Bridge inspection crews keep asking us for a way to look at bearings, girder ends and deck undersides without hiring a lift truck. I'd like us to build them a telescopic pole camera that stands on the ground under the bridge. It has to get the camera up to 10.5 m, with 30x zoom. It should look all the way round and from straight down to straight up, and make a quarter turn in 4 seconds. The inspector watches and steers on a tablet, sometimes from 30 m away. There's no mains on site, so give me two hours on a charge.

Two people turn up in a van. Packed, the pole has to fit a space 2 m long and 300 mm square, and the whole thing ready for use should stay under 16 kg. They set it up standing on the ground, with no steps, on verges that can be 150 mm out of level, inside a patch 2 m square. At full height it should stand by itself in 3 m/s of wind. Up to 8 m/s they can spend time on extra rigging. It must be drip-proof to IP21, since bridges drip for days after rain. People will let go of it halfway, and they will bump the camera into steel. A section that slips mustn't wreck anything, and a knock of 1 N·m on either camera axis should do no damage.

We expect to sell about 130 a year. I'd like the build cost at around €6,000 a set, so be careful with tooling and exotic materials. Processes and suppliers are up to you.

## Design

**What 10.5 m asks of a 16 kg stand**

The head comes to about 1.9 kg, and the moving tubes with their fittings to about 5.8 kg. Whoever raises the last stage therefore lifts 7.7 kg × 9.81 = 76 N, which is a comfortable hand load.

Wind is the harder case. I take gusts at 1.5 times the rated wind, so 3 m/s means 4.5 m/s, or 12 Pa. On 0.47 m² of tube centred 4.3 m up, with a drag factor of 1.2, plus the head, that is about 33 N·m. Lean and bending add to it. In 8 m/s the same sum gives 33 × (12/4.5)² = 235 N·m, which no 16 kg stand resists on its own. That case needs lines to the ground.

**Eight stages, pushed up by hand**

A rope lift needs room for rope and pulleys between tubes. At 8 mm a side, nine tubes that start at 25 mm end at over 170 mm. That more than doubles the wind area and the weight of the tubes, which breaks the 16 kg limit. Air needs a sliding seal on every stage, and extruded bores vary by ±0.5 mm. Hands need neither.

Seven stages would also reach the height, but each tube grows by about 150 mm. The top clamp then sits near 1.84 m on short legs and 2.03 m with the legs out, a poor reach without steps. With eight, the clamps lie between 1.30 and 1.73 m on short legs. The top stage goes up first, so each clamp is still at that height when it is used. Travels run from 958 to 1,158 mm, 8,612 mm in all, with 235 mm of overlap left.

**Aluminium tubes, five with a rib**

Carbon would be lighter, but nine carbon tubes don't suit the cost aim. The tubes are 6063 with 1.2 mm walls. The lower five, 69 to 45 mm in steps of 6, are extruded with a rib 14 mm wide and 1 mm high. The rib stops a stage from turning, and thickens the wall to 2.2 mm for the lock. It clears the next bore by 0.8 mm. The upper four, 40 to 25 mm in steps of 5, are stock tube. Their gap is only 1.3 mm, too little for a rib and its tolerance, and they carry less. That keeps the dies to five.

**Holding a stage, and letting go of one**

The lower four stages have a sprung stainless pin that drops into a hole at full height and into a slot when shut. Every mouth that a stage slides through also has a hand clamp, which takes out the play and holds any height. On the four pinned mouths an aluminium band squeezes a nylon liner. At 0.3 N·m the M4 thumb screw pulls 375 N, and 2π × 375 × 0.2 gives 470 N of grip against 76. The upper four have printed nylon collars, as do the legs. Their grip isn't shown yet: it must be worked out less the pull that bends the nylon, and with creep.

Each moving tube's foot carries an acetal piston with a slit ring that springs out to the bore. Air leaves only through the slit and small holes, so a dropped stage sinks onto a rubber buffer. I estimate 1.2 m/s at most. Shut, the upper collars stand only 17 mm apart, and three of the locks about 10 mm above the clamp below them. Both are less than the 25 mm that spares a finger, so they need wider spacing or a guard. Rain drains down the same path to a hole in the shoe.

**A column beside the mast**

The tripod could slide on the mast itself, but its lock screw would then press on a 1.2 mm wall. I put a 40 × 4 mm column beside the mast, 96 mm away, tied by a milled shoe and band. The hub slides 415 mm on it to fold the legs. A post on top holds the radio relay, which stays down while the mast rises.

The price is stability. The mast is 340 mm from the nearest tipping edge instead of 436. About 14 kg at a mean of 0.38 m holds 52 N·m on short legs. I estimate that the gust, with lean, asks 48. Leg extensions of 300 mm widen the stance and give 193 mm of height for levelling. A bubble level sits in the band, and the shoe has an eye for ballast. For stronger wind, three eyes on a collar 5.6 m up take guy lines.

**The camera hangs beside the turret**

The chin, with lamps and rangefinder, sweeps a radius of 106 mm as the camera tilts. A fork would have to hold the tilt axis higher than that above its base. Hung on one side, the camera swings past the mast, and the axis sits only 72 mm above the pole's tip. The overhang puts about 1 N·m on the pan bearings. Over their 11 mm spacing that is some 90 N each, which is light work for 6803 bearings.

**One drive, used twice**

Pan and tilt each use a NEMA 11 stepper, a stainless worm and a 60-tooth bronze wheel. At 30°/s the motor turns at 300 rpm and gives 0.033 N·m; × 60 × 30% efficiency is 0.6 N·m. The camera's weight asks an estimated 0.08 N·m of the tilt. The worm's 2.9° lead holds position without a brake.

A knock must not overload the teeth, so the wheel is clamped between two plates by disc springs. 2 faces × 0.15 × 400 N × 8 mm is about 1 N·m, where it slips. A home flag then corrects the step count.

**No cable on the pole, none across the pan joint**

A cable would have to be paid out and wound in over 8.6 m. Head and relay instead have their own batteries, and the picture goes by wireless LAN. The battery is in the camera and the radio in the turret, so two leads cross the tilt joint through its hollow shaft. A loose spiral takes the motion as bending. Nothing crosses the pan joint, so it needs no stop.

**Making 130 a year**

Eight different mouth pieces, the camera shell, hood and relay case would each need a mould. They are printed in PA12 powder instead, which also allows lugs, pegs and battery bays in one piece. Housings and hubs are milled 6061, shafts turned 7075, and panels laser-cut 5052. Motors, bearings, zoom block, radios and packs are bought. So are the tablet, guy lines and anchors, which this design leaves out.

**Assembly and service**

The column and legs come first, then the base tube. Each stage goes in with its piston and stop fitted, and the mouth piece that it slides through follows. One skirt bolt frees a mouth piece, so a stage draws out for cleaning. The worm mount swings on a dowel to set backlash before its screws are tightened. Head and relay each come off with one thumb screw, and both packs charge in place.

**Check against the brief**

- Height 10.5 m: met, 10,514 mm to the camera's top on short legs, with the lens axis 53 mm lower; extended legs add up to 193 mm.
- Zoom 30x: met by the bought block.
- View and speed: met, ±180° and ±90°; a quarter turn takes 3 s.
- Two hours: met by a new pack at the mean draw, 25 Wh / 9 W = 2.8 h; at the 2 A peak throughout it would be 1.7 h. Cold or aged, it must still give 18 Wh, which is to be tested. The relay runs 6.8 Ah / 0.4 A = 17 h.
- Packed size: met, about 1,750 × 270 × 205 mm with head and relay off.
- Under 16 kg: estimated at 13 to 14 kg, plus about 0.4 kg for the empty bag and the foot strap, to be weighed with the tablet, guy lines and anchors, which aren't counted yet; missed with the filled bag, at 23 to 24 kg.
- Ground: met, 1.93 m wide with the legs out, and 193 mm of levelling.
- No steps: to be tested; the highest clamp is at 1.73 m on short legs, but at 1.92 m with the legs fully out. The head's lock screw is higher still, at 1.77 and 1.96 m, so the head should go on before the legs are drawn out.
- 3 m/s free-standing: to be tested. 48 of 52 N·m is thin, and all but gone if the set weighs only 13 kg, so crews must level to 0.5°. A mast this tall needs more in hand: a bag filled with 10 kg on site, laid on the braces round the column and tied to the shoe's eye before the mast goes up, adds at least 10 × 9.81 × 0.39 m = 38 N·m. That makes it 90 on short legs, so the legs need extending only to level.
- 8 m/s with guys: to be tested. The anchors stand 3 m out, which misses the 2 m patch; can you allow that as extra rigging?
- IP21, 30 m link, dropped stage, 1 N·m knock: to be tested. When the camera looks straight down, its charging socket faces up into the drips, and needs a sealing cap that isn't in the model yet.
- Cost: not costed; quotes must set it against the €6,000 before release. Stock upper tubes, printed nylon, one drive design for both axes and the lack of a powered lift serve it.

Weak spots remain. With all play on one side, the head may stand some 200 mm off plumb, and it sways in wind, so the picture needs shake correction, which the zoom block's specification must still call for. Fully extended legs sag on a slippery floor. That can tilt the mast, so whenever the legs are out, a strap with three adjustable arms ties the feet together. Each arm ends in a loop of 6 mm cord round a lower leg, where the collar above keeps it from riding up, and is drawn tight before the last levelling. A lower leg that is pushed shut has no bare tube, so even the shortest is first drawn out by 10 mm. The arms meet under the column, so that none runs from foot to foot for people to trip over. The lock housings hold in only 2.2 mm of thread.

The ballast bag and the foot strap are bought and packed loose, so the model that follows doesn't have them. We can't release the pole until both are tried. Can you accept ballast filled on site on top of your 16 kg?

design.py (build123d, millimetres) builds the pieces and their assembly, and ends with product, the parts list, where each made piece names the folder of its shop programs. Its other words: bodies: what moves as one, the first standing still; joins: how the copies of a body hold; joints: a tree, each at 0 in the pose drawn; after: joints that move first; holds_by: the pair that keeps a setting, or hand, or load; lifted: off the floor for this move; stops: copies that meet at the end of a range; loops: pins that close a linkage; couples: gears, screws, belts and cables; springs: their two ends; cables: drawn only; order: each copy with the way it comes from, and how far; show: about six seconds of the product at work; yearly: how many are made in a year; spec: the ratings, loads, sizes and flows of such a product; drives: what moves each axis; tools: tool points with their payload. Part 1 of 4:

FILE: design.py
"""Bridge inspection robot camera: a pan-tilt zoom head on a 10.5 m hand-raised mast, with tripod and radio relay."""

from collections import namedtuple
from math import acos, asin, atan, cos, degrees, pi, radians, sin, sqrt, tan

from build123d import *


# ---------------------------------------------------------------- ways to state a hole and a turned outline
X, Y, Z = Vector(1, 0, 0), Vector(0, 1, 0), Vector(0, 0, 1)
ON_FLOOR = (Align.CENTER, Align.CENTER, Align.MIN)
FINE_PITCH = {10: 0.75}
PITCH = {2: 0.4, 2.5: 0.45, 3: 0.5, 4: 0.7, 5: 0.8, 6: 1.0, **FINE_PITCH}
CLEAR = {2: 2.4, 2.5: 2.9, 3: 3.4, 4: 4.5, 5: 5.5, 6: 6.6}
# kind: drill, tap, ream, mill or bore; sink: diameter of the countersink or lead-in at the mouth
Bore = namedtuple("Bore", "at way d depth kind blind sink", defaults=("drill", False, 0))


def polar(r, angle, z=0.0):
    return Vector(r * cos(radians(angle)), r * sin(radians(angle)), z)


def radial(r, angle, z, d, depth, kind="drill", sink=0):
    """A hole that enters a round piece at radius r and points at its axis."""
    return Bore(polar(r, angle, z), polar(-1, angle), d, depth, kind, False, sink)


def pilot(hole):
    """Diameter and depth of the drilled hole that a blind thread or reamed hole is cut in."""
    return (hole.d - PITCH[hole.d], hole.depth + 2 * PITCH[hole.d]) if hole.kind == "tap" else (round(hole.d - 0.2, 1), hole.depth + 0.5)


def steps(z, *runs, edge=0.4, inside=False):
    """(r, z) points of a stepped outside or bore that starts at z; a run is (diameter, end). Free edges get a lead-in."""
    way, points = -1 if inside else 1, []
    sizes = [way * d / 2 for d, _ in runs]
    groove = [0 < k < len(runs) - 1 and sizes[k - 1] > sizes[k] < sizes[k + 1] for k in range(len(runs))]
    for k, (d, end) in enumerate(runs):
        lead = [edge if not 0 <= n < len(runs) else 0 if groove[n] else min(edge, max(sizes[k] - sizes[n], 0) / 2) for n in (k - 1, k + 1)]
        first, last = (c if d and c >= 0.15 else 0 for c in lead)
        points += [(d / 2 - way * first, z)] * bool(first) + [(d / 2, z + first), (d / 2, end - last)] + [(d / 2 - way * last, end)] * bool(last)
        z = end
    return points


# ---------------------------------------------------------------- stand
STAND_TURN = 32
MAST_OFFSET = 96  # column axis to mast axis
COLUMN_D, COLUMN_WALL, COLUMN_TOP = 40, 4, 1269
SOCKET_PLAY, SLIDE_PLAY, CLAMP_PLAY, BOND_PLAY = 0.4, 0.5, 0.3, 0.1  # round a raw tube: closed socket, slide, slit clamp, slit sleeve
DOWEL_D, DOWEL_PRESS, DOWEL_HOLE = 3, 0.02, 3.2
SHOE_Z, SHOE_H, SHOE_FLOOR = 70, 30, 12
FOOT_Z = SHOE_Z + SHOE_FLOOR  # where column and base tube stand
COLUMN_BOSS_R, MAST_BOSS_R, WEB_W, WEB_FILLET = 27, 39.5, 28, 7
EYE_D, EYE_AT = 16, 42  # through the shoe's web, for a strap to ballast or a ground anchor
BAND_Z, BAND_H, BAND_SLIT, BAND_BOLTS = 1212, 33, 3, (33, 49)
LEVEL_D, LEVEL_H, LEVEL_SUNK, LEVEL_WALL, LEVEL_AT = 15, 8, 6, 3, Y * MAST_OFFSET + polar(48, 30)  # a bubble level in a lobe of the band
CAP_Z, CAP_H, CAP_SOCKET, CAP_WEB = BAND_Z + BAND_H, 55, 24, 3
POST_D, POST_WALL, POST_TOP = 32, 2, 1488
POST_Z = CAP_Z + CAP_SOCKET + CAP_WEB
BUFFER_D, BUFFER_H = 32, 25
SUNK_M3, SUNK_M4 = 6.8, 9.0

LEG_AZIMUTHS = (150, 270, 30)
LEG_OPEN, LEG_FOLDED = 50, 3  # degrees from plumb; the braces' dead centre is at 2
LEG_PIVOT_R, LEG_REACH, FOOT_R = 46, 1078, 13
LEG_TUBES = ((25, 1.2), (20, 1.5), (14, 2))  # diameter, wall
LEG_START, LEG_MOUTHS, LEG_PLUG_END = -11, (990, 1029, 1076), 12  # along the leg from its pivot
LEG_TRAVEL, LEG_OVERLAP, GUIDE_FLOOR, GUIDE_SLIT = {1: 180, 2: 120}, 170, 3, 2  # enough to level the stand, and to fill 2 x 2 m of ground
LEG_FEET = (LEG_START, *(LEG_MOUTHS[k - 1] - LEG_OVERLAP - travel for k, travel in LEG_TRAVEL.items()))
FOOT_SLEEVE = 26
CLIP_AT, CLIP_DROP, CLIP_L = 540, 24, 20
HEEL_PAD, HEEL_W = (26, 34), 12  # where the folded brace lands on the clip
BRACE_L, BRACE_W, BRACE_H, BRACE_WALL, BRACE_END = 465, 20, 10, 1.5, 6
BRACE_PIVOT_R, FORK_PLAY, FORK_FILLET = 37, 0.4, 6.5
UPPER_HUB_H, UPPER_HUB_R, UPPER_CHEEK, UPPER_TIP = 30, 27, 6, 57
LOWER_HUB_H, LOWER_HUB_R, LOWER_CHEEK, LOWER_TIP, LOWER_ROOT = 32, 26, 4.5, 45, 24
LOWER_HUB_Z = SHOE_Z + SHOE_H
HUB_LOCK_AZIMUTH, STOP_HEAD_R = 210, 3.5


def brace_span(lean):
    """How far a brace's upper pin lies outside its lower one, with the legs at this angle from plumb."""
    return LEG_PIVOT_R + CLIP_AT * sin(radians(lean)) - CLIP_DROP * cos(radians(lean)) - BRACE_PIVOT_R


def hub_spacing(lean):
    """Height of the leg pivots over the brace pivots."""
    return CLIP_AT * cos(radians(lean)) + CLIP_DROP * sin(radians(lean)) + sqrt(BRACE_L**2 - brace_span(lean) ** 2)


FOLDED_WEDGE = radians(LEG_FOLDED) + asin(brace_span(LEG_FOLDED) / BRACE_L)  # between leg and brace
LEG_PIVOT_Z = FOOT_R + LEG_REACH * cos(radians(LEG_OPEN))
BRACE_PIVOT_Z = LEG_PIVOT_Z - hub_spacing(LEG_OPEN)
FOLD_TRAVEL = hub_spacing(LEG_FOLDED) - hub_spacing(LEG_OPEN)
HUB_STOPS = (LEG_PIVOT_Z - UPPER_HUB_H / 2 - STOP_HEAD_R, LEG_PIVOT_Z + FOLD_TRAVEL + UPPER_HUB_H / 2 + STOP_HEAD_R)
UPPER_FORK_W = LEG_TUBES[0][0] + FORK_PLAY + 2 * UPPER_CHEEK
LOWER_FORK_W = BRACE_W + FORK_PLAY + 2 * LOWER_CHEEK

# ---------------------------------------------------------------- mast
MAST_TURN = -30  # the key ribs and the lock knobs face the operator
# Five ribbed extrusions in steps of 6, then the stock run of drawn tube. A rib clears the next bore by 0.8, of which the tolerances can take 0.5
TUBES = tuple((d, 1.2) for d in (69, 63, 57, 51, 45, 40, 35, 30, 25))  # diameter, wall
EXTRUSION_TOLERANCE, WALL_TOLERANCE, TUBE_BOW = 0.3, 0.1, 0.5  # across, on the wall, and mm a metre once stretched straight
MOUTHS = (1297, 1359, 1425, 1490, 1603, 1643, 1682, 1721, 1757)
RIBBED, RIB_W, RIB_H = range(5), 14, 1  # a rib keys the pinned tubes, and thickens them for lock and pin
THROUGH_RIB = TUBES[0][1] + RIB_H + 1
RIB_RELIEF_D, RIB_RELIEF_AT = 30, Y * MAST_OFFSET + polar(22, MAST_TURN - 90)  # room for the rib in shoe and band
STAGES = range(1, len(TUBES))
# Each guide is a piston with a slit acetal ring, which springs out to the bore, bridges the lock holes and bears the side load
# The air under it leaves by the slit and by the weep hole of the tube below, so a stage that is let go lands gently on its buffer.
# Water takes the same way down: through the slit, onto the next guide, out of that weep hole, and so on to the shoe's drain.
GUIDE_H, GUIDE_SPIGOT, GUIDE_EDGE, GUIDE_PRESS, GUIDE_PIN_DEPTH = 12, 10, 0.5, 0.05, 10
BORE_TOLERANCE = EXTRUSION_TOLERANCE + 2 * WALL_TOLERANCE
GUIDE_PLAYS = {k: BORE_TOLERANCE + 0.1 if k - 1 in RIBBED else 0.3 for k in STAGES}  # behind the ring, so that it enters the smallest bore
GUIDE_RING_H, GUIDE_RING_T, GUIDE_RING_SLIT, GUIDE_RING_OVER = 8, 1.6, 6, BORE_TOLERANCE + 0.3  # drawn free, so much over the bore; fitted, the slit is 3.5
GLAND_W, GLAND_Z, LAND_GAP = GUIDE_RING_H + 0.3, -GUIDE_H / 2, 0.6  # the lands beside the ring stand clear of the bore
STAGE_BUFFER_D, STAGE_BUFFER_H, BUFFER_STUD, DRAIN_D, DRAIN_AT = 20, 10, 10, 5, 20
WEEP_D = 2
WEEP_Z = GUIDE_SPIGOT - GUIDE_EDGE + WEEP_D / 2  # its sill lies in the gutter that the spigot's chamfer leaves
OVERLAP, STOP_RING_L = 235, 30
STOP_PLAYS = {k: SOCKET_PLAY * (1 + (k - 1 in RIBBED) + (k in RIBBED)) for k in STAGES}  # more for each extruded tube of the pair
FEET = (FOOT_Z, *(FOOT_Z + k * (STAGE_BUFFER_H + GUIDE_H) + (k - 1) * GUIDE_SPIGOT for k in STAGES))
TRAVEL = {k: MOUTHS[k - 1] - FEET[k] - OVERLAP for k in STAGES}
CLIP_WALL, COLLAR_WALL, COLLAR_LIP, COLLAR_RELIEF, COLLAR_TOP = 3, 3.5, 2, 1, 14
RING_SKIRT, MAST_SKIRT, LEG_SKIRT, SKIRT_LEAD_IN = 7, 8, 12, 0.4
PEG_D, PEG_HOLE, PEG_H, PEG_EDGE = 4, 4.2, 0.8, 2.5  # two in each skirt, so that no ring or collar can be knocked off its tube
MOUTH_EASE = 0.2  # more play in a mouth for each extruded tube
LUG_W, LUG_R, LUG_OUT, LUG_SLIT, NUT_POCKET, LUG_SCREW_L = 25, 5.5, 3, 5, 3.2, 25
LUG_SEAT_R = 4.5  # flat for the screw's head and the nut; the gusset starts behind it
BAND_LUG_Z, SKIRT_LUG_Z = COLLAR_TOP - LUG_R, COLLAR_LIP - LUG_R
# The four thin rings are too slight to clamp: an aluminium band takes the screw's pull, and squeezes the ring's liner onto the tube
LINER_WALL, LINER_PLAY, LINER_BARB, LINER_RIM = 2.2, 0.2, 0.6, 1.5
RING_BAND_H, RING_BAND_WALL, RING_BAND_SLIT, RING_BAND_FILLET, RING_BAND_CORNER = 8, 4, 6, 4.5, 2
GUYED, GUY_AZIMUTHS, GUY_HOLE, GUY_OUT, GUY_EYE_R, GUY_EYE_T = 4, (30, 150, 270), 4.5, 3, 5.5, 6  # eyes on the highest pinned tube's collar, 5.6 m up
MAST_LUGS = (90, 90, 90, 90, 90, 180, 180, 180)  # azimuth of the lugs on each tube's mouth; those of the four rings lie behind the mast
LOCKS = (1272, 1328, 1391, 1456)  # height of the lock on tubes 0 to 3
RING_BAND_OUT = 5.5  # so that the thumb screw clears the large rings
MAST_SKIRTS = [RING_SKIRT if k < len(LOCKS) else MAST_SKIRT for k in range(len(MAST_LUGS))]
LEG_SHUT = {1: LEG_MOUTHS[0] + COLLAR_TOP - LEG_MOUTHS[1] + LEG_SKIRT, 2: LEG_MOUTHS[1] + COLLAR_TOP - LEG_REACH + FOOT_SLEEVE}  # collar on collar, foot on collar
LOCK_HOLE, LOCK_HOLE_EDGE, LOCK_TRAVEL, LOCK_NOSE_L, LOCK_RELIEF, LOCK_RELIEF_D, LOCK_WASHER_T = 6.5, 0.3, 2.5, 1.9, 1.5, 8.9, 2  # z = 0 is the rib's crest
LOCK_SLOT = STAGE_BUFFER_H / 2  # the shut stage's hole runs on upward by its buffer's stroke, so that it never lands on the pin
LOCK_NOSE = (TUBES[1][0] - TUBES[0][0]) / 2 - LOCK_NOSE_L  # the pin's shoulder lands on the next rib, so its nose never stands in that tube's bore
LOCK_RIDE = LOCK_NOSE_L  # how far the pin stands out while it rides on the next tube's rib
LOCK_D, LOCK_H, LOCK_COLLAR_TOP, LOCK_SPRING_TOP = 18, 12, 2, 10
LOCK_SPRING = dict(wire=0.5, outer=5.8, active_coils=4, free_length=11.5, fitted_length=LOCK_SPRING_TOP - LOCK_COLLAR_TOP)
LOCK_THREAD = dict(male=True, d=10, pitch=PITCH[10], start=-TUBES[0][1] - RIB_H, end=LOCK_WASHER_T - LOCK_RELIEF)
LOCK_HOUSING_OUT = steps(LOCK_THREAD["start"], (LOCK_THREAD["d"], LOCK_THREAD["end"]), (LOCK_RELIEF_D, LOCK_WASHER_T), (LOCK_D, LOCK_H), edge=0.3)
LOCK_HOUSING_IN = steps(LOCK_THREAD["start"], (7, LOCK_COLLAR_TOP + LOCK_TRAVEL), (6.2, LOCK_SPRING_TOP), (4, LOCK_H), edge=0, inside=True)
LOCK_PIN_OUT = steps(LOCK_NOSE, (5, LOCK_NOSE + LOCK_NOSE_L), (6.9, LOCK_COLLAR_TOP), (3.9, LOCK_H), (3, LOCK_H + 6), edge=0.3)
LOCK_PIN_THREAD = dict(male=True, d=3, pitch=PITCH[3], start=LOCK_H + 6, end=LOCK_H + 1)
KNOB_H, KNOB_RELIEF = 7, 1.5
LOCK_KNOB_OUT = steps(0, (10, 3), (16, KNOB_H), edge=0.8)
LOCK_KNOB_IN = steps(0, (CLEAR[3], KNOB_RELIEF), (3, KNOB_H), edge=0, inside=True)
TIP_D, TIP_H, TIP_PLUG, TIP_SCREW_AT, SPIGOT_D, SPIGOT_L, CLOCK_R = 36, 20, 35, -9, 16, 18, 12.5  # a 16 mm lighting spigot
TIP_SCREW_AZIMUTHS = (45, 135)  # two screws draw the plug against the tube's wall
TIP_PLUG_D = TUBES[-1][0] - 2 * TUBES[-1][1] - SOCKET_PLAY
TIP_OUT = steps(-TIP_PLUG, (TIP_PLUG_D, 0), (TIP_D, TIP_H), edge=0.8)
TIP_IN = steps(-TIP_PLUG, (0, 1), (SPIGOT_D, TIP_H), edge=0.6, inside=True)

# ---------------------------------------------------------------- worm drive, the same for pan and tilt; z = 0 is the inside of its wall
MODULE, TEETH, WORM_D, FACE, BACKLASH = 0.5, 60, 10, 6, 0.025  # backlash of each; the pair binds only when 0.07 too close
LEAD_ANGLE = degrees(atan(MODULE / WORM_D))
LEAD = pi * MODULE / cos(radians(LEAD_ANGLE))
WHEEL_D = MODULE * TEETH / cos(radians(LEAD_ANGLE))
CENTRES = (WHEEL_D + WORM_D) / 2
DRIVE_WALL, MESH_Z = 4, 14.5
BEARING_ID, BEARING_OD, BEARING_W, BEARING_ZS, SPACER_L = 17, 26, 5, (-9, 2), 6  # ball bearings 6803
SEAL_Z, SEAL_W, SHOULDER_D, RING_GROOVE_D, RING_GROOVE_W, SNAP_RING_W = -14.5, 4, 20, 27.2, 1.3, 1.2
CARTRIDGE_D, FLANGE_D, FLANGE_Z, FLANGE_R, FLANGE_ANGLES = 32, 48, -8, 20, (30, 150, 270)
BEARINGS_TOP = BEARING_ZS[1] + BEARING_W
CARTRIDGE_OUT = steps(SEAL_Z, (CARTRIDGE_D, FLANGE_Z), (FLANGE_D, -DRIVE_WALL), (CARTRIDGE_D - 0.02, BEARINGS_TOP + 1.3))
CARTRIDGE_IN = steps(SEAL_Z, (BEARING_OD, BEARING_ZS[0] - RING_GROOVE_W), (RING_GROOVE_D, BEARING_ZS[0]), (BEARING_OD, BEARINGS_TOP), (23, BEARINGS_TOP + 1.3), inside=True)
STEM_D, STEM_FLAT, STEM_END = 10, 4.3, 28
PLATE_D, PLATE_T, SPRING_T, SPRING_H, FLAG_T, FLAG_R, FLAG_EDGE = 22, 1.5, 0.5, 0.8, 1, 15.5, 70
WHEEL_Z = MESH_Z - FACE / 2
PLATE_ZS = (WHEEL_Z - PLATE_T, WHEEL_Z + FACE)
SPRING_ZS = (PLATE_ZS[1] + PLATE_T, PLATE_ZS[1] + PLATE_T + SPRING_T)  # two disc springs, nested
FLAG_Z = SPRING_ZS[1] + SPRING_H
STEM_THREAD = dict(male=True, d=STEM_D, pitch=PITCH[STEM_D], start=STEM_END, end=FLAG_Z)
FLAT_FROM = PLATE_ZS[0] - 0.5
SHAFT_FLANGE_Z, SHAFT_FLANGE_T = -18, 3
SHAFT_RUNS = ((SHOULDER_D, BEARING_ZS[0]), (BEARING_ID, BEARINGS_TOP - 0.5), (STEM_D - 0.02, STEM_END))
NECK_Z, NECK_W, NECK_D = SHAFT_FLANGE_Z - 10, 7, 14
SPINDLE_OUT = steps(SHAFT_FLANGE_Z - SPIGOT_L, (SPIGOT_D - 0.05, NECK_Z - NECK_W / 2), (NECK_D, NECK_Z + NECK_W / 2), (SPIGOT_D - 0.05, SHAFT_FLANGE_Z),
                    (CARTRIDGE_D, SHAFT_FLANGE_Z + SHAFT_FLANGE_T), *SHAFT_RUNS, edge=0.5)
TILT_FLANGE_D, TILT_BOLT_R, TILT_BOLT_ANGLES, CABLE_BORE = 46, 19.5, (45, 135, 225, 315), 6.5
BUSH_ID, BUSH_OD, BUSH_L, BUSH_PRESS = 6, 8, 4, 0.04  # the leads ride on it, clear of the shaft
TILT_SHAFT_OUT = steps(SHAFT_FLANGE_Z, (TILT_FLANGE_D - 0.05, SHAFT_FLANGE_Z + SHAFT_FLANGE_T), *SHAFT_RUNS, edge=0.4)
TILT_SHAFT_IN = steps(SHAFT_FLANGE_Z, (BUSH_OD, SHAFT_FLANGE_Z + BUSH_L), (CABLE_BORE, STEM_END), edge=0.4, inside=True)
INNER_SPACER = (steps(0, (19.8, SPACER_L), edge=0.2), steps(0, (BEARING_ID + 0.1, SPACER_L), edge=0.2, inside=True))
OUTER_SPACER = (steps(0, (BEARING_OD - 0.1, SPACER_L), edge=0.2), steps(0, (23, SPACER_L), edge=0.2, inside=True))
THRUST_L = PLATE_ZS[0] - BEARINGS_TOP
THRUST_COLLAR = (steps(0, (19.8, THRUST_L), edge=0.2), steps(0, (STEM_D, THRUST_L), edge=0.3, inside=True))
WHEEL_BLANK = (steps(0, (WHEEL_D + 2 * MODULE, FACE), edge=0), steps(0, (STEM_D, FACE), edge=0.3, inside=True))
MOTOR_W, MOTOR_L, MOTOR_Y, MOTOR_PILOT, MOTOR_HOLES, MOTOR_SHAFT, MOTOR_SHAFT_L, MOTOR_FLAT = 28, 32, 21.5, 22, 23, 5, 20, 2  # NEMA 11
WORM_THREAD, WORM_RELIEF, WORM_RELIEF_D, WORM_HUB_END, WORM_SCREW_AT, WORM_ROOT = 6, 11, 8.5, 18, 14.5, WORM_D - 2.5 * MODULE
# The motor's bearings carry the worm. The ball bearing 684 on its tail takes only the thrust: screws and washers keep both rings, and the outer one floats in its seat.
EAR_Y, EAR_T, EAR_R, EAR_TOP, TAIL_ID, TAIL_OD, TAIL_W, TAIL_PLAY, TAIL_FLOAT = -9.5, 5, 6.5, MESH_Z + 9, 4, 9, 4, 0.01, 0.2
TAIL_END, TAIL_THREAD, KEEPER_R, WASHER_T = EAR_Y - TAIL_W + 0.1, 4.5, 6.3, 0.3
WORM_OUT = steps(TAIL_END, (TAIL_ID - TAIL_PLAY, EAR_Y), (5.5, -WORM_THREAD), (WORM_D + 2 * MODULE, WORM_THREAD), (WORM_RELIEF_D, WORM_RELIEF), (WORM_D + 2 * MODULE, WORM_HUB_END), edge=0.3)
WORM_IN = steps(TAIL_END, (0, MOTOR_Y - MOTOR_SHAFT_L - 1), (MOTOR_SHAFT, WORM_HUB_END), edge=0.3, inside=True)
MOUNT_BASE, MOUNT_PLATE, MOUNT_END, MOUNT_SIDE, MOUNT_SCREWS = 4, 3, -23.5, -14, ((-30, 2), (-22, -19))
MOUNT_DOWEL = (-30, -19)  # the mount swings on it, within its screws' holes, until the mesh has its backlash; the screws then lock it
MOTOR_SCREWS = [Vector(-CENTRES + x * MOTOR_HOLES / 2, MOTOR_Y - MOUNT_PLATE, MESH_Z + z * MOTOR_HOLES / 2) for x, z in ((1, 1), (1, -1), (-1, 1))]
SENSOR_X, SENSOR_W, SENSOR_POST, SENSOR_Z, SENSOR_H, SENSOR_SCREWS = 5, 10, (21.5, 33.5), 18, 5, (25, 30)

# ---------------------------------------------------------------- JST plugs; on each board, only like leads share a series and a pin count
# ends: body beyond the outer pins; mouth, back, high: a side entry's body before, behind and above its pins; sides: a top entry's, across them
Series = namedtuple("Series", "name pitch amps ends mouth back high sides")
PH, EH = Series("PH", 2, 2, 1.95, 6.25, 1.35, 4.8, (-2.8, 1.7)), Series("EH", 2.5, 3, 2.5, 6.7, 1.5, 4.2, (-2.2, 1.6))
PLUG_OUT, TOP_SOCKET_H = 2, 8

# ---------------------------------------------------------------- turret; its origin is where pan and tilt axes cross
PAN_Z, TILT_X = -54, -44  # inside of each drive's wall
HEAD_Z = MOUTHS[-1] + TIP_H - SHAFT_FLANGE_Z - PAN_Z
TURRET_LEFT, TURRET_RIGHT, TURRET_FRONT, TURRET_BACK = TILT_X - DRIVE_WALL, 29, -27, 58
TURRET_WALL, TURRET_CORNER, POCKET_R, SEAM_Z, LEDGE_X = 3, 4, 5, -24, -37.5
YOKE_TOP, YOKE_DEPTH, YOKE_FOOT = 34, 30, 5
YOKE_BOLT_X, YOKE_BOLTS, YOKE_DOWELS = -41.5, (-16, 47), (0, 33)
STOP_R, STOP_D, STOP_L, STOP_GROOVE_W, STOP_GROOVE_DEPTH = 38, 6, 16, 7, 2.8  # the tilt stop's pin runs in a groove
BOARD_T, MOTOR_BOARD_Z, BOARD_POST_D, BOARD_LUG = 1.6, SEAM_Z + YOKE_FOOT, 6.5, 4
BOARD_POSTS, BOARD_ON_YOKE = ((18.5, -14), (23, 33)), ((-18, -14), (-18, 33))
MOTOR_BOARD, MOTOR_BOARD_CORNER = ((-22, 27), (-18.5, 38)), 12
MOTOR_SOCKETS = {"J1": ((PH, 5), -3.5, 2), "J2": ((PH, 4), 13.5, 29), "J3": ((PH, 4), -8, 29), "J4": ((PH, 3), 2.7, 29), "J5": ((PH, 3), 2.7, 21)}  # series and pins, x, y
BULK_D, BULK_H, BULK_BASE, MOTOR_BULK_AT = 6.3, 5.4, (6.6, 6.6, 1), (2.7, 9.5)  # each board's bulk capacitor; here between the drivers, far from the lead holder
GROMMET_D, GROMMET_L, GROMMET_X, HOLDER_WALL, HOLDER_FOOT = 10, 4, TILT_X + STEM_END + 1, 2.5, 2
HOOD_GAP, HOOD_WALL, HOOD_SKIRT, HOOD_TOP, HOOD_SCREW_X, HOOD_SCREW_ZS = 0.3, 2.2, -28, 37, -38, (-8, 22)
HOOD_OUT = HOOD_GAP + HOOD_WALL
DRUM_X, DRUM_D, DRUM_L, DRUM_BORE, DRUM_BOLT_R, DRUM_ANGLES = TURRET_RIGHT + HOOD_OUT, 54, 20.5, 42, 24, (90, 210, 330)
RADOME_D, RADOME_L, RADOME_THREAD, RADOME_PITCH, ANTENNA_WALL, ANTENNA_HOLE = 35, 32, 30, 1, 3, 6.2
DRUM_EDGE, DRUM_RIM_EDGE = 0.8, 0.5  # the outer rim lies open to the hand
DRUM_OUT = [(DRUM_D / 2 - DRUM_EDGE, 0), (DRUM_D / 2, DRUM_EDGE), (DRUM_D / 2, DRUM_L - DRUM_RIM_EDGE), (DRUM_D / 2 - DRUM_RIM_EDGE, DRUM_L),
            *steps(DRUM_L, (RADOME_THREAD - 2, DRUM_L + 2.5), edge=0),
            (RADOME_THREAD / 2, DRUM_L + 2.5), (RADOME_THREAD / 2, DRUM_L + 8 - DRUM_EDGE), (RADOME_THREAD / 2 - DRUM_EDGE, DRUM_L + 8)]
DRUM_IN = steps(0, (DRUM_BORE, DRUM_L - ANTENNA_WALL), (ANTENNA_HOLE, DRUM_L), (20, DRUM_L + 8), edge=0, inside=True)
DRUM_THREAD = dict(male=True, d=RADOME_THREAD, pitch=RADOME_PITCH, start=DRUM_L + 8, end=DRUM_L + 2.5)
RADOME_OUT = [(RADOME_D / 2 - 0.4, 0), (RADOME_D / 2, 0.4), (RADOME_D / 2, RADOME_L - 2.5), (RADOME_D / 2 - 2.5, RADOME_L)]
RADOME_IN = steps(0, (RADOME_THREAD, 10), (RADOME_THREAD - RADOME_PITCH, RADOME_L - 3), (0, RADOME_L), edge=0, inside=True)
RADOME_FEMALE = dict(male=False, d=RADOME_THREAD, pitch=RADOME_PITCH, start=0, end=10)
RADIO_W, RADIO_Z, RADIO_SCREWS = 26, 2.5, ((-10, 10), (10, -10))

# ---------------------------------------------------------------- camera; x runs back along the lens, y up, z toward the turret, from the inside of its plate
CAMERA_X, CAMERA_PLATE_T, SHELL_W, SHELL_WALL, SHELL_FRONT_WALL = -60, 4, 80, 2.5, 5.5
CASE_FRONT, CASE_BACK, CASE_TOP, CASE_BOTTOM, CHIN_BACK, CHIN_BOTTOM, CASE_CORNER = -60.5, 68, 53, -50, 0, -87, 5
LENS_Z, LENS_D, APERTURE_D, WINDOW_D, GLASS_T = -38, 44, 48, 55, 2
CHIN_Y, CHIN_GLASS, RANGER_Z, LAMP_ZS, LAMP_D, LAMP_PITCH = -68, (66, 22), -64, (-41, -17), 18, 10
PANEL_T, LENS_PANEL, CHIN_PANEL, PANEL_SCREW_ZS = 1.5, (-44, 52), (-86, -50), (-74, -6)
LENS_PANEL_SCREWS, CHIN_PANEL_SCREWS = (-38, 46), (-82.7, -53.3)
SHELL_SCREWS = ((-51, 46.5), (61.5, 46.5), (61.5, -43.5), (-6.5, -80.5), (-51, -42))
HATCH, GASKET_W, GASKET_T, GASKET_FITTED = ((-38.5, 61), (-33, 33)), 4, 2, 1.35  # gaskets of closed-cell foam
COVER, COVER_T = ((-48, 66), (-48, 48)), 2
COVER_SCREWS = [(-35, 41.5), (-40, -41.5), (56, 41.5), (56, -41.5)]  # the first is out of line, so that the cover fits one way only
BLOCK_W, BLOCK_H, BLOCK_L, BLOCK_FRONT, ZOOM_TRAVEL = 50, 60, 90, -54, 30
BLOCK_SCREWS = [(x, LENS_Z + z) for x in (-32, 24) for z in (-15, 15)]
ENCODER_X, ENCODER_W, ENCODER_H = -23, 38, 9
ENCODER_SCREWS = [(ENCODER_X + s * 16, LENS_Z + s * 16) for s in (-1, 1)]
SHEET_T, BEND_R, CLINCH_HOLE = 2, 2, 4.2
CRADLE_X, CRADLE_FOOT, CRADLE_TOP, CRADLE_NUTS, CRADLE_NUT_Y = (-44, 38), -47, 24, (-30, 25), -42
UPRIGHT_Z = LENS_Z - BLOCK_W / 2 - 1 - SHEET_T
POWER_BOARD, POWER_BOARD_AT, POWER_BOARD_Z, POWER_BULK_AT = (74, 50), (-1, -3), UPRIGHT_Z - 3, (-9, 7)
POWER_HOLES = [(x, y) for x in (-33, 33) for y in (-16, 21)]
POWER_SOCKETS = {"J1": ((EH, 4), -22.5, 1), "J2": ((EH, 2), -11, 1), "J3": ((PH, 5), 3, 1), "J4": ((PH, 6), 20, 1),
                 "J5": ((PH, 4), 7, -1), "J6": ((PH, 2), 17, -1), "J7": ((PH, 2), 25, -1), "J8": ((PH, 3), -21, -1)}  # series and pins, x, edge
CHIN_WEB_X, CHIN_END_X, CHIN_W, CHIN_NUTS = -40, -11, 22, (-30, -16)
RANGER, RANGER_HOLE = (42, 20, 12), 3.2
# The rangefinder swings in its holes and rocks on two soft washers, so that its spot is set on the lens's axis before the shell goes on
AIM_WASHER_D, AIM_WASHER_T, AIM_WASHER_FITTED = 8, 2, 1.6
PACK, PACK_X, PAD, PAD_FITTED = (19, 37, 68), 50.5, (15, 30, 3), 2.2
SWITCH_Y, SWITCH_HOLE = 36, (19, 12.7)
JACK_Y, JACK_D, JACK_L = -35, 8, 13  # charging socket for a 5.5 x 2.1 barrel plug, in the back wall
PIPE_D, PIPE_HOLE, PIPE_HEAD_D, PIPE_HEAD_H = 3, 3.2, 4.5, 1  # light pipes of the two status lamps
CAMERA_PIPE_AT, CAMERA_PIPE_L = (-31, 35), 19  # across and up; it ends before the video encoder's lamp

# ---------------------------------------------------------------- relay; its origin is the middle of its underside
RELAY_X, RELAY_Z, RELAY_W, RELAY_D, RELAY_STEP, RELAY_H, RELAY_SWELL = 83, 1410, 96, 46, 104, 168, 3
RELAY_WALL, RELAY_BROW, LID_T, ANTENNA_Z, ANTENNA_L = 2.5, 2, 2, 137, 112
RELAY_PIPE_AT, RELAY_PIPE_L = (23, 111), 7.5  # it ends before a lamp on the board's underside
LID_SCREWS = [(x, z) for x in (-41.5, 41.5) for z in (7, 88, RELAY_H - 7)]  # the middle pair is off centre, so that the lid fits one way up
BRACKET_BOLTS = [(y, z) for y in (-11, 11) for z in (13, 96)]
BRACKET_R, BRACKET_Z, BRACKET_TOP, BRACKET_FLANGE, BRACKET_W, BRACKET_LOCK_Z = 25, 1430, 1495, 6, 36, 1460
POST_NUT, POST_NUT_SEAT = (12, 20, 5), Plane((0, -POST_D / 2 - 5.5, BRACKET_LOCK_Z - RELAY_Z), x_dir=X, z_dir=Y)
RELAY_PACK, RELAY_PACK_Z, RELAY_SWITCH_Z, RELAY_SEAT_Y, RELAY_JACK_X = (68, 37, 37), 48.5, 15, -16, 24
RELAY_BOARD, RELAY_BOARD_Z, RELAY_BULK_AT = (70, 46), 96, (-3, 11)
RELAY_HOLES = [(x, y) for x in (-31, 31) for y in (-19, 19)]
RELAY_SOCKETS = {"J1": ((PH, 4), -19, 9), "J2": ((EH, 2), 27, -5), "J3": ((PH, 2), 28, 8), "J4": ((PH, 3), -22, -18)}
REPEATER, REPEATER_SCREWS = (56, 8, 30), ((-24, ANTENNA_Z - 11), (24, ANTENNA_Z + 11))

# ---------------------------------------------------------------- holes of the machined pieces
COLUMN_SCREWS = [(a, (FOOT_Z + LOWER_HUB_Z) / 2) for a in LEG_AZIMUTHS] + [(a + 60, LOWER_HUB_Z + LOWER_HUB_H / 2) for a in LEG_AZIMUTHS]
COLUMN_HOLES = [radial(COLUMN_D / 2, a, z - FOOT_Z, 4, COLUMN_WALL + 1, "tap") for a, z in COLUMN_SCREWS + [(90, z) for z in HUB_STOPS]]
SHOE_SCREWS = [radial(COLUMN_BOSS_R, a, z - SHOE_Z, CLEAR[4], 8, sink=SUNK_M4) for a, z in COLUMN_SCREWS[:3]]
SHOE_HOLES = [Bore(Z * SHOE_H + Y * y, -Z, d + SOCKET_PLAY, SHOE_H - SHOE_FLOOR, "mill", True, d + 1.7) for y, d in ((0, COLUMN_D), (MAST_OFFSET, TUBES[0][0]))]
SHOE_HOLES += [Bore(Z * SHOE_FLOOR, -Z, 6, SHOE_FLOOR, "tap"), Bore(Vector(0, MAST_OFFSET + DRAIN_AT, SHOE_FLOOR), -Z, DRAIN_D, SHOE_FLOOR), *SHOE_SCREWS]  # buffer stud, and the drain that is the first stage's vent
SHOE_RELIEF = Bore(RIB_RELIEF_AT + Z * SHOE_H, -Z, RIB_RELIEF_D, SHOE_H - SHOE_FLOOR, "mill", True)
SHOE_EYE = Bore(Vector(0, EYE_AT, SHOE_H), -Z, EYE_D, SHOE_H, "mill", False, EYE_D + 1.4)
BAND_SCREWS = [Bore(Vector(WEB_W / 2, y, BAND_H / 2), -X, CLEAR[5], WEB_W) for y in BAND_BOLTS]
BAND_HOLES = [Bore(Z * BAND_H + Y * y, -Z, d + CLAMP_PLAY, BAND_H, "mill", False, d + 1.7) for y, d in ((0, COLUMN_D), (MAST_OFFSET, TUBES[0][0]))] + BAND_SCREWS
BAND_RELIEF = Bore(RIB_RELIEF_AT + Z * BAND_H, -Z, RIB_RELIEF_D, BAND_H, "mill")
LEVEL_SEAT = Bore(LEVEL_AT + Z * BAND_H, -Z, LEVEL_D + 2 * BOND_PLAY, LEVEL_SUNK, "mill", True, LEVEL_D + 1)
LEG_PIVOTS = [Bore(polar(LEG_PIVOT_R, a) + polar(UPPER_FORK_W / 2, a + 90), polar(1, a - 90), 6.1, UPPER_FORK_W) for a in LEG_AZIMUTHS]
UPPER_HUB_HOLES = [Bore(Z * UPPER_HUB_H / 2, -Z, COLUMN_D + SLIDE_PLAY, UPPER_HUB_H, "mill", False, 42), radial(UPPER_HUB_R, HUB_LOCK_AZIMUTH, 0, 6, 8, "tap"), *LEG_PIVOTS]
BRACE_PIVOTS = [Bore(polar(BRACE_PIVOT_R, a, BRACE_PIVOT_Z - LOWER_HUB_Z) + polar(LOWER_FORK_W / 2, a + 90), polar(1, a - 90), 4.1, LOWER_FORK_W) for a in LEG_AZIMUTHS]
LOWER_HUB_SCREWS = [radial(LOWER_HUB_R, a, z - LOWER_HUB_Z, CLEAR[4], 7, sink=SUNK_M4) for a, z in COLUMN_SCREWS[3:]]
LOWER_HUB_HOLES = [Bore(Z * LOWER_HUB_H, -Z, COLUMN_D + SOCKET_PLAY, LOWER_HUB_H, "mill", False, 41.7), *BRACE_PIVOTS, *LOWER_HUB_SCREWS]
CAP_OUT = steps(0, (2 * COLUMN_BOSS_R, CAP_H), edge=1.5)
CAP_IN = steps(0, (COLUMN_D + SOCKET_PLAY, CAP_SOCKET), (POST_D - 4, CAP_SOCKET + CAP_WEB), (POST_D + SOCKET_PLAY, CAP_H), edge=0.6, inside=True)
CAP_GRIPS = [(a, z, d) for z, d in ((CAP_SOCKET / 2, COLUMN_D), (CAP_H - 14, POST_D)) for a in (30, 150)]
CAP_HOLES = [radial(COLUMN_BOSS_R, a, z, 5, COLUMN_BOSS_R - d / 2 + 1, "tap") for a, z, d in CAP_GRIPS]
LEG_HOLES = [radial(LEG_TUBES[0][0] / 2, 90, 0, 6.1, LEG_TUBES[0][0])]
BRACE_HOLES = [Bore(Vector(0, BRACE_W / 2, z), -Y, 4.1, BRACE_W) for z in (0, BRACE_L)]
TIP_LOCK_Z = TIP_H + NECK_Z - SHAFT_FLANGE_Z
TIP_DOWEL = Bore(polar(CLOCK_R, -90, TIP_H), -Z, DOWEL_D - DOWEL_PRESS, 5.5, "ream", True)
TIP_HOLES = [radial(TIP_D / 2, 90, TIP_LOCK_Z, 6, 11, "tap"), TIP_DOWEL, *(radial(TIP_PLUG_D / 2, a, TIP_SCREW_AT, 4, 7.5, "tap")._replace(blind=True) for a in TIP_SCREW_AZIMUTHS)]
TOMMY_HOLE = radial(LOCK_D / 2, 0, (LOCK_WASHER_T + LOCK_H) / 2, 3, 4)._replace(blind=True)  # for the bar that tightens a lock
GUIDE_STUD = Bore(-Z * GUIDE_H, Z, 6, BUFFER_STUD + 1, "tap", True)
SPINDLE_HOLES = [Bore(polar(CLOCK_R, MAST_TURN - 90, SHAFT_FLANGE_Z), Z, DOWEL_HOLE, SHAFT_FLANGE_T)]
TILT_SHAFT_HOLES = [Bore(polar(TILT_BOLT_R, a, SHAFT_FLANGE_Z), Z, CLEAR[3], SHAFT_FLANGE_T) for a in TILT_BOLT_ANGLES]
CARTRIDGE_HOLES = [Bore(polar(FLANGE_R, a, FLANGE_Z), Z, CLEAR[3], -DRIVE_WALL - FLANGE_Z, sink=SUNK_M3) for a in FLANGE_ANGLES]
WORM_HOLES = [radial(WORM_D / 2 + MODULE, 0, WORM_SCREW_AT, 3, 3.6, "tap")]
TAIL_HOLE = Bore(Z * TAIL_END, Z, 2, TAIL_THREAD, "tap", True)
KEEPER_HOLES = [Bore(Vector(-CENTRES, EAR_Y - EAR_T, z), Y, 2, EAR_T, "tap") for z in (MESH_Z - KEEPER_R, MESH_Z + KEEPER_R)]
DRUM_HOLES = [Bore(polar(DRUM_BOLT_R, a), Z, 3, 7, "tap", True) for a in DRUM_ANGLES]
MOUNT_HOLES = [Bore(Vector(x, y, MOUNT_BASE), -Z, CLEAR[3], MOUNT_BASE) for x, y in MOUNT_SCREWS]
MOUNT_HOLES += [Bore(Vector(*MOUNT_DOWEL, MOUNT_BASE), -Z, DOWEL_D + DOWEL_PRESS, MOUNT_BASE, "ream")]
MOUNT_HOLES += [Bore(polar(FLANGE_R, FLANGE_ANGLES[1], MOUNT_BASE), -Z, 4, MOUNT_BASE)]  # room for the tip of a cartridge screw
MOUNT_HOLES += [Bore(p + Y * MOUNT_PLATE, -Y, CLEAR[2.5], MOUNT_PLATE) for p in MOTOR_SCREWS]
MOUNT_HOLES += [Bore(Vector(-CENTRES, MOTOR_Y, MESH_Z), -Y, MOTOR_PILOT + 0.02, MOUNT_PLATE + 0.5, "mill", True),
                Bore(Vector(-CENTRES, EAR_Y, MESH_Z), -Y, 7, EAR_T), Bore(Vector(-CENTRES, EAR_Y, MESH_Z), -Y, TAIL_OD + TAIL_FLOAT, TAIL_W, "bore", True)]
DRIVE_HOLES = [Bore(-Z * DRIVE_WALL, Z, CARTRIDGE_D, DRIVE_WALL, "mill", False, CARTRIDGE_D + 1)]
DRIVE_HOLES += [Bore(p - Z * DRIVE_WALL, Z, 3, DRIVE_WALL, "tap") for p in [polar(FLANGE_R, a) for a in FLANGE_ANGLES] + [Vector(p) for p in MOUNT_SCREWS]]
DRIVE_HOLES += [Bore(Vector(*MOUNT_DOWEL, -DRIVE_WALL), Z, DOWEL_D - DOWEL_PRESS, DRIVE_WALL, "ream")]
DRIVE_HOLES += [Bore(Vector(SENSOR_X, y, SENSOR_Z), -Z, 2, 6, "tap", True) for y in SENSOR_SCREWS]
RIM_Z = SEAM_Z - PAN_Z
PAN_HOUSING_HOLES = DRIVE_HOLES + [Bore(Vector(YOKE_BOLT_X, y, RIM_Z), -Z, CLEAR[4], RIM_Z + DRIVE_WALL) for y in YOKE_BOLTS]
PAN_HOUSING_HOLES += [Bore(Vector(YOKE_BOLT_X, y, RIM_Z), -Z, DOWEL_D - DOWEL_PRESS, 4, "ream", True) for y in YOKE_DOWELS]
PAN_HOUSING_HOLES += [Bore(Vector(x, y, MOTOR_BOARD_Z - PAN_Z), -Z, 3, 6, "tap", True) for x, y in BOARD_POSTS]
PAN_DRAIN = Bore(Vector(17, 46, -DRIVE_WALL), Z, 2.5, DRIVE_WALL)
YOKE_HOLES = DRIVE_HOLES + [Bore(Vector(0, STOP_R, -DRIVE_WALL), Z, STOP_D - DOWEL_PRESS, DRIVE_WALL, "ream")]
YOKE_HOLES += [Bore(Vector(-SEAM_Z, y, YOKE_BOLT_X - TILT_X), -X, d, YOKE_FOOT, kind) for ys, d, kind in ((YOKE_BOLTS, 4, "tap"), (YOKE_DOWELS, DOWEL_HOLE, "drill")) for y in ys]
YOKE_HOLES += [Bore(Vector(-SEAM_Z, y, x - TILT_X), -X, 3, YOKE_FOOT, "tap") for x, y in BOARD_ON_YOKE]
YOKE_HOLES += [Bore(Vector(-z, y, HOOD_SCREW_X - TILT_X), way, 3, TURRET_WALL, "tap") for y, way in ((TURRET_FRONT, Y), (TURRET_BACK, -Y)) for z in HOOD_SCREW_ZS]
BRACKET_NUTS = [(x, CRADLE_NUT_Y) for x in CRADLE_NUTS] + [(x, CHIN_Y) for x in CHIN_NUTS]
FLANGE_RECESS = 1
CAMERA_PLATE_HOLES = [Bore(Vector(0, 0, 0), Z, TILT_FLANGE_D, FLANGE_RECESS, "mill", True), Bore(Z * FLANGE_RECESS, Z, CARTRIDGE_D + 1, CAMERA_PLATE_T - FLANGE_RECESS, "mill")]
CAMERA_PLATE_HOLES += [Bore(polar(TILT_BOLT_R, a, FLANGE_RECESS), Z, 3, CAMERA_PLATE_T - FLANGE_RECESS, "tap") for a in TILT_BOLT_ANGLES]
CAMERA_PLATE_HOLES += [Bore(Vector(p), Z, CLEAR[3], CAMERA_PLATE_T) for p in (*SHELL_SCREWS, *BRACKET_NUTS)]
SHELF_Y = -BLOCK_H / 2
STANDOFFS = [(POWER_BOARD_AT[0] - x, POWER_BOARD_AT[1] + y) for x, y in POWER_HOLES]
CRADLE_HOLES = [Bore(Vector(x, CRADLE_NUT_Y, 0), -Z, CLINCH_HOLE, SHEET_T) for x in CRADLE_NUTS]
CRADLE_HOLES += [Bore(Vector(x, SHELF_Y, z), -Y, CLEAR[2], SHEET_T) for x, z in BLOCK_SCREWS] + [Bore(Vector(x, y, UPRIGHT_Z), Z, CLINCH_HOLE, SHEET_T) for x, y in STANDOFFS]
TAB_Z = RANGER_Z + RANGER[2] / 2 + AIM_WASHER_FITTED
CHIN_HOLES = [Bore(Vector(x, CHIN_Y, z), way, CLINCH_HOLE, SHEET_T) for z, way in ((0, -Z), (TAB_Z, Z)) for x in CHIN_NUTS]
LAMP_SCREWS = [Bore(Vector(CHIN_WEB_X, y, z), X, CLEAR[2.5], SHEET_T) for z in LAMP_ZS for y in (CHIN_Y - LAMP_PITCH / 2, CHIN_Y + LAMP_PITCH / 2)]
CHIN_HOLES += LAMP_SCREWS
# middle lines of the two bent brackets
CRADLE_LINE = [(CRADLE_FOOT, -SHEET_T / 2), (SHELF_Y - SHEET_T / 2, -SHEET_T / 2), (SHELF_Y - SHEET_T / 2, UPRIGHT_Z + SHEET_T / 2), (CRADLE_TOP, UPRIGHT_Z + SHEET_T / 2)]
CHIN_LINE = [(-SHEET_T / 2, CHIN_END_X), (-SHEET_T / 2, CHIN_WEB_X + SHEET_T / 2), (TAB_Z + SHEET_T / 2, CHIN_WEB_X + SHEET_T / 2), (TAB_Z + SHEET_T / 2, CHIN_END_X)]
CRADLE_PLANE, CHIN_PLANE = Plane.YZ.offset(CRADLE_X[0]), Plane.ZX.offset(CHIN_Y - CHIN_W / 2)


def bore_of(size):
    d, wall = size
    return d - 2 * wall


def crest(k):
    return TUBES[k][0] / 2 + RIB_H


def peg_holes(size, mouth, skirt, azimuth):
    """Under a tube's mouth, square to the slit of its ring or collar."""
    d, wall = size
    return [radial(d / 2, azimuth + turn, mouth - skirt + PEG_EDGE, PEG_HOLE, wall + 0.5) for turn in (-90, 90)]


def leg_tube_holes(k):
    return LEG_HOLES * (k == 0) + peg_holes(LEG_TUBES[k], LEG_MOUTHS[k], LEG_SKIRT, 0) * (k < len(LEG_TRAVEL))


def lock_holes(k):
    """The lock below drops in when the stage is shut, and when it meets its top stop."""
    return [radial(crest(k), -90, LOCKS[k - 1] - FEET[k] - lift, LOCK_HOLE, THROUGH_RIB) for lift in (0, TRAVEL[k])] if 0 < k <= len(LOCKS) else []


def back_chamfers(k):
    """The lock holes are chamfered inside the bore, where the next stage's ring crosses them."""
    start = TUBES[k][1] + RIB_H - LOCK_HOLE_EDGE
    return [Bore(h.at + h.way * THROUGH_RIB, -h.way, h.d, THROUGH_RIB, sink=h.d + 2 * (THROUGH_RIB - start)) for h in lock_holes(k)]

def mast_tube_holes(k):
    """z = 0 is the tube's foot."""
    (d, wall), mouth, holes = TUBES[k], MOUTHS[k] - FEET[k], lock_holes(k)
    if k < len(LOCKS):  # the seat of its own lock
        holes += [radial(crest(k), -90, LOCKS[k] - FEET[k], LOCK_THREAD["d"], THROUGH_RIB, "tap")]
    if k > 0:
        holes += [radial(d / 2, 90, z, size, wall + 0.5) for z, size in ((GUIDE_SPIGOT / 2, DOWEL_HOLE), (WEEP_Z, WEEP_D))]
    if k == STAGES[-1]:
        return holes + [radial(d / 2, a, mouth + TIP_SCREW_AT, CLEAR[4], wall + 0.5) for a in TIP_SCREW_AZIMUTHS]
    return holes + peg_holes(TUBES[k], mouth, MAST_SKIRTS[k], MAST_LUGS[k])


def gland_root(k):
    return round(bore_of(TUBES[k - 1]) - 2 * GUIDE_RING_T - GUIDE_PLAYS[k], 1)


def guide_ring_outlines(k):
    """Outside and inside; the chamfers lead it into the tube's mouth and over the holes."""
    d = bore_of(TUBES[k - 1]) + GUIDE_RING_OVER
    return steps(0, (d, GUIDE_RING_H), edge=0.6), steps(0, (d - 2 * GUIDE_RING_T, GUIDE_RING_H), edge=0.3, inside=True)


def guide_outline(k):
    """z = 0 is the foot of tube k."""
    head = bore_of(TUBES[k - 1]) - 2 * LAND_GAP
    return steps(-GUIDE_H, (head, GLAND_Z - GLAND_W / 2), (gland_root(k), GLAND_Z + GLAND_W / 2), (head, 0), (bore_of(TUBES[k]) + GUIDE_PRESS, GUIDE_SPIGOT), edge=GUIDE_EDGE)


def guide_pin_hole(k):
    """Deep enough for the pin to be punched in past the tube's wall, which frees the guide."""
    return radial((bore_of(TUBES[k]) + GUIDE_PRESS) / 2, 90, GUIDE_SPIGOT / 2, DOWEL_D - GUIDE_PRESS, GUIDE_PIN_DEPTH)._replace(blind=True)


def liner_d(k):
    return TUBES[k + 1][0] + CLAMP_PLAY + MOUTH_EASE + 2 * LINER_WALL


def ring_band_holes(k):
    """The bore, the screw's hole in the near lug and its thread in the far one; z = 0 is the band's underside."""
    bore, lug = liner_d(k) + LINER_PLAY, (LUG_W - RING_BAND_SLIT) / 2
    screw = Vector(0, TUBES[k][0] / 2 + COLLAR_WALL + RING_BAND_OUT, RING_BAND_H / 2)
    return [Bore(Z * RING_BAND_H, -Z, bore, RING_BAND_H, "mill"), Bore(screw - X * LUG_W / 2, X, CLEAR[4], lug), Bore(screw + X * LUG_W / 2, -X, 4, lug, "tap")]


# ---------------------------------------------------------------- features that many pieces share
def rod(at, way, d, length, mode=Mode.ADD):
    with Locations(Plane(Vector(at), z_dir=way)):
        Cylinder(d / 2, length, align=ON_FLOOR, mode=mode)


def block(xs, ys, zs, mode=Mode.ADD):
    with Locations((sum(xs) / 2, sum(ys) / 2, sum(zs) / 2)):
        Box(*(abs(b - a) for a, b in (xs, ys, zs)), mode=mode)


def drill(holes):
    for hole in holes:
        rod(hole.at, hole.way, hole.d, hole.depth, Mode.SUBTRACT)
        if hole.kind in ("tap", "ream") and hole.blind:
            rod(hole.at, hole.way, *pilot(hole), Mode.SUBTRACT)
        if hole.sink:
            with Locations(Plane(hole.at, z_dir=hole.way)):
                Cone(hole.sink / 2, hole.d / 2 - 0.1, (hole.sink - hole.d) / 2 + 0.1, align=ON_FLOOR, mode=Mode.SUBTRACT)


def draw_out(hole, run):
    """Draws a countersunk hole out into a slot."""
    side = [(hole.sink / 2, 0, 0), (hole.d / 2, (hole.sink - hole.d) / 2, 0), (hole.d / 2, hole.depth, 0)]
    section = rounded(side + [(-x, y, r) for x, y, r in side[::-1]], Plane(hole.at, x_dir=hole.way.cross(run), z_dir=run))
    extrude(section, run.length, dir=run, mode=Mode.SUBTRACT)
    drill([hole._replace(at=hole.at + run)])


def half_section(outside, inside=None):
    inside = inside or [(0, outside[0][1]), (0, outside[-1][1])]
    with BuildSketch(Plane.XZ) as section:
        Polygon(*outside, *inside[::-1], align=None)
    return section.sketch


def round_section(d, z=0.0, rib=False, play=0.0):
    """A circle, with or without the key rib toward -y; the play widens the rib into its notch."""
    with BuildSketch(Plane.XY.offset(z)) as section:
        if rib:
            Circle(d / 2 + RIB_H)
            Rectangle(RIB_W + play, d, align=(Align.CENTER, Align.MAX), mode=Mode.INTERSECT)
        Circle(d / 2)
    return section.sketch


def rounded(points, plane=Plane.XY):
    """A polygon of (x, y, corner radius) points."""
    with BuildSketch() as outline:
        Polygon(*[p[:2] for p in points], align=None)
        for x, y, r in points:
            if r:
                fillet(outline.vertices().sort_by_distance((x, y, 0))[0], r)
    return plane * outline.sketch


def oblong(xs, ys, r, plane=Plane.XY):
    return rounded([(xs[0], ys[0], r), (xs[1], ys[0], r), (xs[1], ys[1], r), (xs[0], ys[1], r)], plane)


def span(middle, size):
    return middle - size / 2, middle + size / 2


def hexagon(across, plane):
    with BuildSketch(plane) as outline:
        RegularPolygon(across / 2, 6, major_radius=False)
    return outline.sketch


def turned(outside, inside=None, holes=()):
    with BuildPart() as piece:
        revolve(half_section(outside, inside), Axis.Z)
        drill(holes)
    return piece.part


def tube(d, wall, start, end, holes=(), rib=False):
    with BuildPart() as piece:
        extrude(round_section(d, start, rib), end - start)
        extrude(round_section(d - 2 * wall, start), end - start, mode=Mode.SUBTRACT)
        drill(holes)
    return piece.part


# ---------------------------------------------------------------- stand
def make_column():
    return tube(COLUMN_D, COLUMN_WALL, 0, COLUMN_TOP - FOOT_Z, COLUMN_HOLES)


def make_post():
    return tube(POST_D, POST_WALL, 0, POST_TOP - POST_Z)


def make_column_cap():
    return turned(CAP_OUT, CAP_IN, CAP_HOLES)


def twin_outline():
    """Two bosses, for column and mast, and the web between them."""
    with BuildSketch() as outline:
        Circle(COLUMN_BOSS_R)
        with Locations((0, MAST_OFFSET)):
            Circle(MAST_BOSS_R)
        Rectangle(WEB_W, MAST_OFFSET, align=(Align.CENTER, Align.MIN))
        fillet([v for v in outline.vertices() if abs(abs(v.X) - WEB_W / 2) < 0.01], WEB_FILLET)
    return outline.sketch


def make_shoe():
    with BuildPart() as shoe:
        extrude(twin_outline(), SHOE_H)
        drill([*SHOE_HOLES, SHOE_RELIEF, SHOE_EYE])
    return shoe.part


def band_outline():
    lobe = LEVEL_D / 2 + LEVEL_WALL
    with BuildSketch() as outline:
        add(twin_outline())
        with Locations(LEVEL_AT):
            Circle(lobe)
        fillet(outline.vertices().sort_by_distance((LEVEL_AT + Y * MAST_OFFSET) / 2).filter_by(lambda v: abs((Vector(v) - LEVEL_AT).length - lobe) < 0.01)[:2], WEB_FILLET)
    return outline.sketch


def make_band():
    """Clamps the mast to the column: two bolts draw the slit in its web shut."""
    with BuildPart() as band:
        extrude(band_outline(), BAND_H)
        block(span(0, BAND_SLIT), (0, MAST_OFFSET), (0, BAND_H), Mode.SUBTRACT)
        drill([*BAND_HOLES, BAND_RELIEF, LEVEL_SEAT])
    return band.part


def forked_ring(r, width, gap, root, tip, z):
    """A ring with a fork toward each leg."""
    with BuildSketch() as outline:
        Circle(r)
        for azimuth in LEG_AZIMUTHS:
            add(oblong((0, tip), span(0, width), 2.5), rotation=azimuth)
        fillet([v for v in outline.vertices() if abs(Vector(v).length - r) < 0.01 and Vector(v).Y != 0], FORK_FILLET)
        for azimuth in LEG_AZIMUTHS:
            add(oblong((root, tip + 2 * FORK_FILLET), span(0, gap), FORK_FILLET), rotation=azimuth, mode=Mode.SUBTRACT)
    return Plane.XY.offset(z) * outline.sketch


def make_upper_hub():
    with BuildPart() as hub:
        extrude(forked_ring(UPPER_HUB_R, UPPER_FORK_W, UPPER_FORK_W - 2 * UPPER_CHEEK, UPPER_HUB_R, UPPER_TIP, -UPPER_HUB_H / 2), UPPER_HUB_H)
        drill(UPPER_HUB_HOLES)
    return hub.part


def make_lower_hub():
    with BuildPart() as hub:
        extrude(forked_ring(LOWER_HUB_R, LOWER_FORK_W, LOWER_FORK_W - 2 * LOWER_CHEEK, LOWER_ROOT, LOWER_TIP, 0), LOWER_HUB_H)
        drill(LOWER_HUB_HOLES)
    return hub.part


def make_leg_tube(k):
    """Section k of a leg, 0 at the hub; z runs from the leg's pivot toward the foot."""
    return tube(*LEG_TUBES[k], LEG_FEET[k], LEG_MOUTHS[k], leg_tube_holes(k))


def make_leg_plug():
    """Closes the leg, and keeps its bolt from crushing it."""
    d, wall = LEG_TUBES[0]
    return turned(steps(LEG_START - 2, (d, LEG_START), (d - 2 * wall - SOCKET_PLAY, LEG_PLUG_END), edge=0.8), holes=LEG_HOLES)


def make_brace():
    with BuildPart() as brace:
        ends = (-BRACE_END, BRACE_L + BRACE_END)
        block(span(0, BRACE_H), span(0, BRACE_W), ends)
        block(span(0, BRACE_H - 2 * BRACE_WALL), span(0, BRACE_W - 2 * BRACE_WALL), ends, Mode.SUBTRACT)
        drill(BRACE_HOLES)
    return brace.part


def clamp_lugs(r, azimuth, z, slit_zs):
    """Two lugs with a slit between them, a screw hole, and a pocket for the nut. Their gussets run tangent into the collar's outside, of radius r."""
    out, across = polar(1, azimuth), polar(1, azimuth + 90)
    side = Plane(Z * z - across * LUG_W / 2, x_dir=out, z_dir=across)
    root, tip = r + LUG_OUT - LUG_SEAT_R, r + LUG_OUT + LUG_R
    heel = Vector(root, LUG_W / 2)
    toe = polar(r, degrees(atan(heel.Y / heel.X) + acos(r / heel.length)))
    gussets = [(0, 0, 0), (toe.X, -toe.Y, 0), (heel.X, -heel.Y, 0), (heel.X, heel.Y, 0), (toe.X, toe.Y, 0)]
    extrude(rounded(gussets, Plane(Z * z, x_dir=out, z_dir=Z)), LUG_R, both=True)
    extrude(rounded([(root, -LUG_R, 0), (tip, -LUG_R, 4), (tip, LUG_R, 4), (root, LUG_R, 0)], side), LUG_W, dir=across)
    extrude(oblong((0, r + 3 * LUG_R), span(0, LUG_SLIT), 0, Plane(Z * slit_zs[0], x_dir=out, z_dir=Z)), slit_zs[1] - slit_zs[0], dir=Z, mode=Mode.SUBTRACT)
    screw = side.origin + out * (r + LUG_OUT)
    rod(screw, across, CLEAR[4], LUG_W, Mode.SUBTRACT)
    extrude(hexagon(7.2, Plane(screw, x_dir=out, z_dir=across)), NUT_POCKET, mode=Mode.SUBTRACT)


def lug_seats(r, azimuth, z):
    """Where the screw and the nut of clamp_lugs lie."""
    out, across = polar(1, azimuth), polar(1, azimuth + 90)
    middle = out * (r + LUG_OUT) + Z * z
    return Location(Plane(middle + across * LUG_W / 2, x_dir=out, z_dir=across)), Location(Plane(middle - across * (LUG_W / 2 - NUT_POCKET), x_dir=out, z_dir=-across))
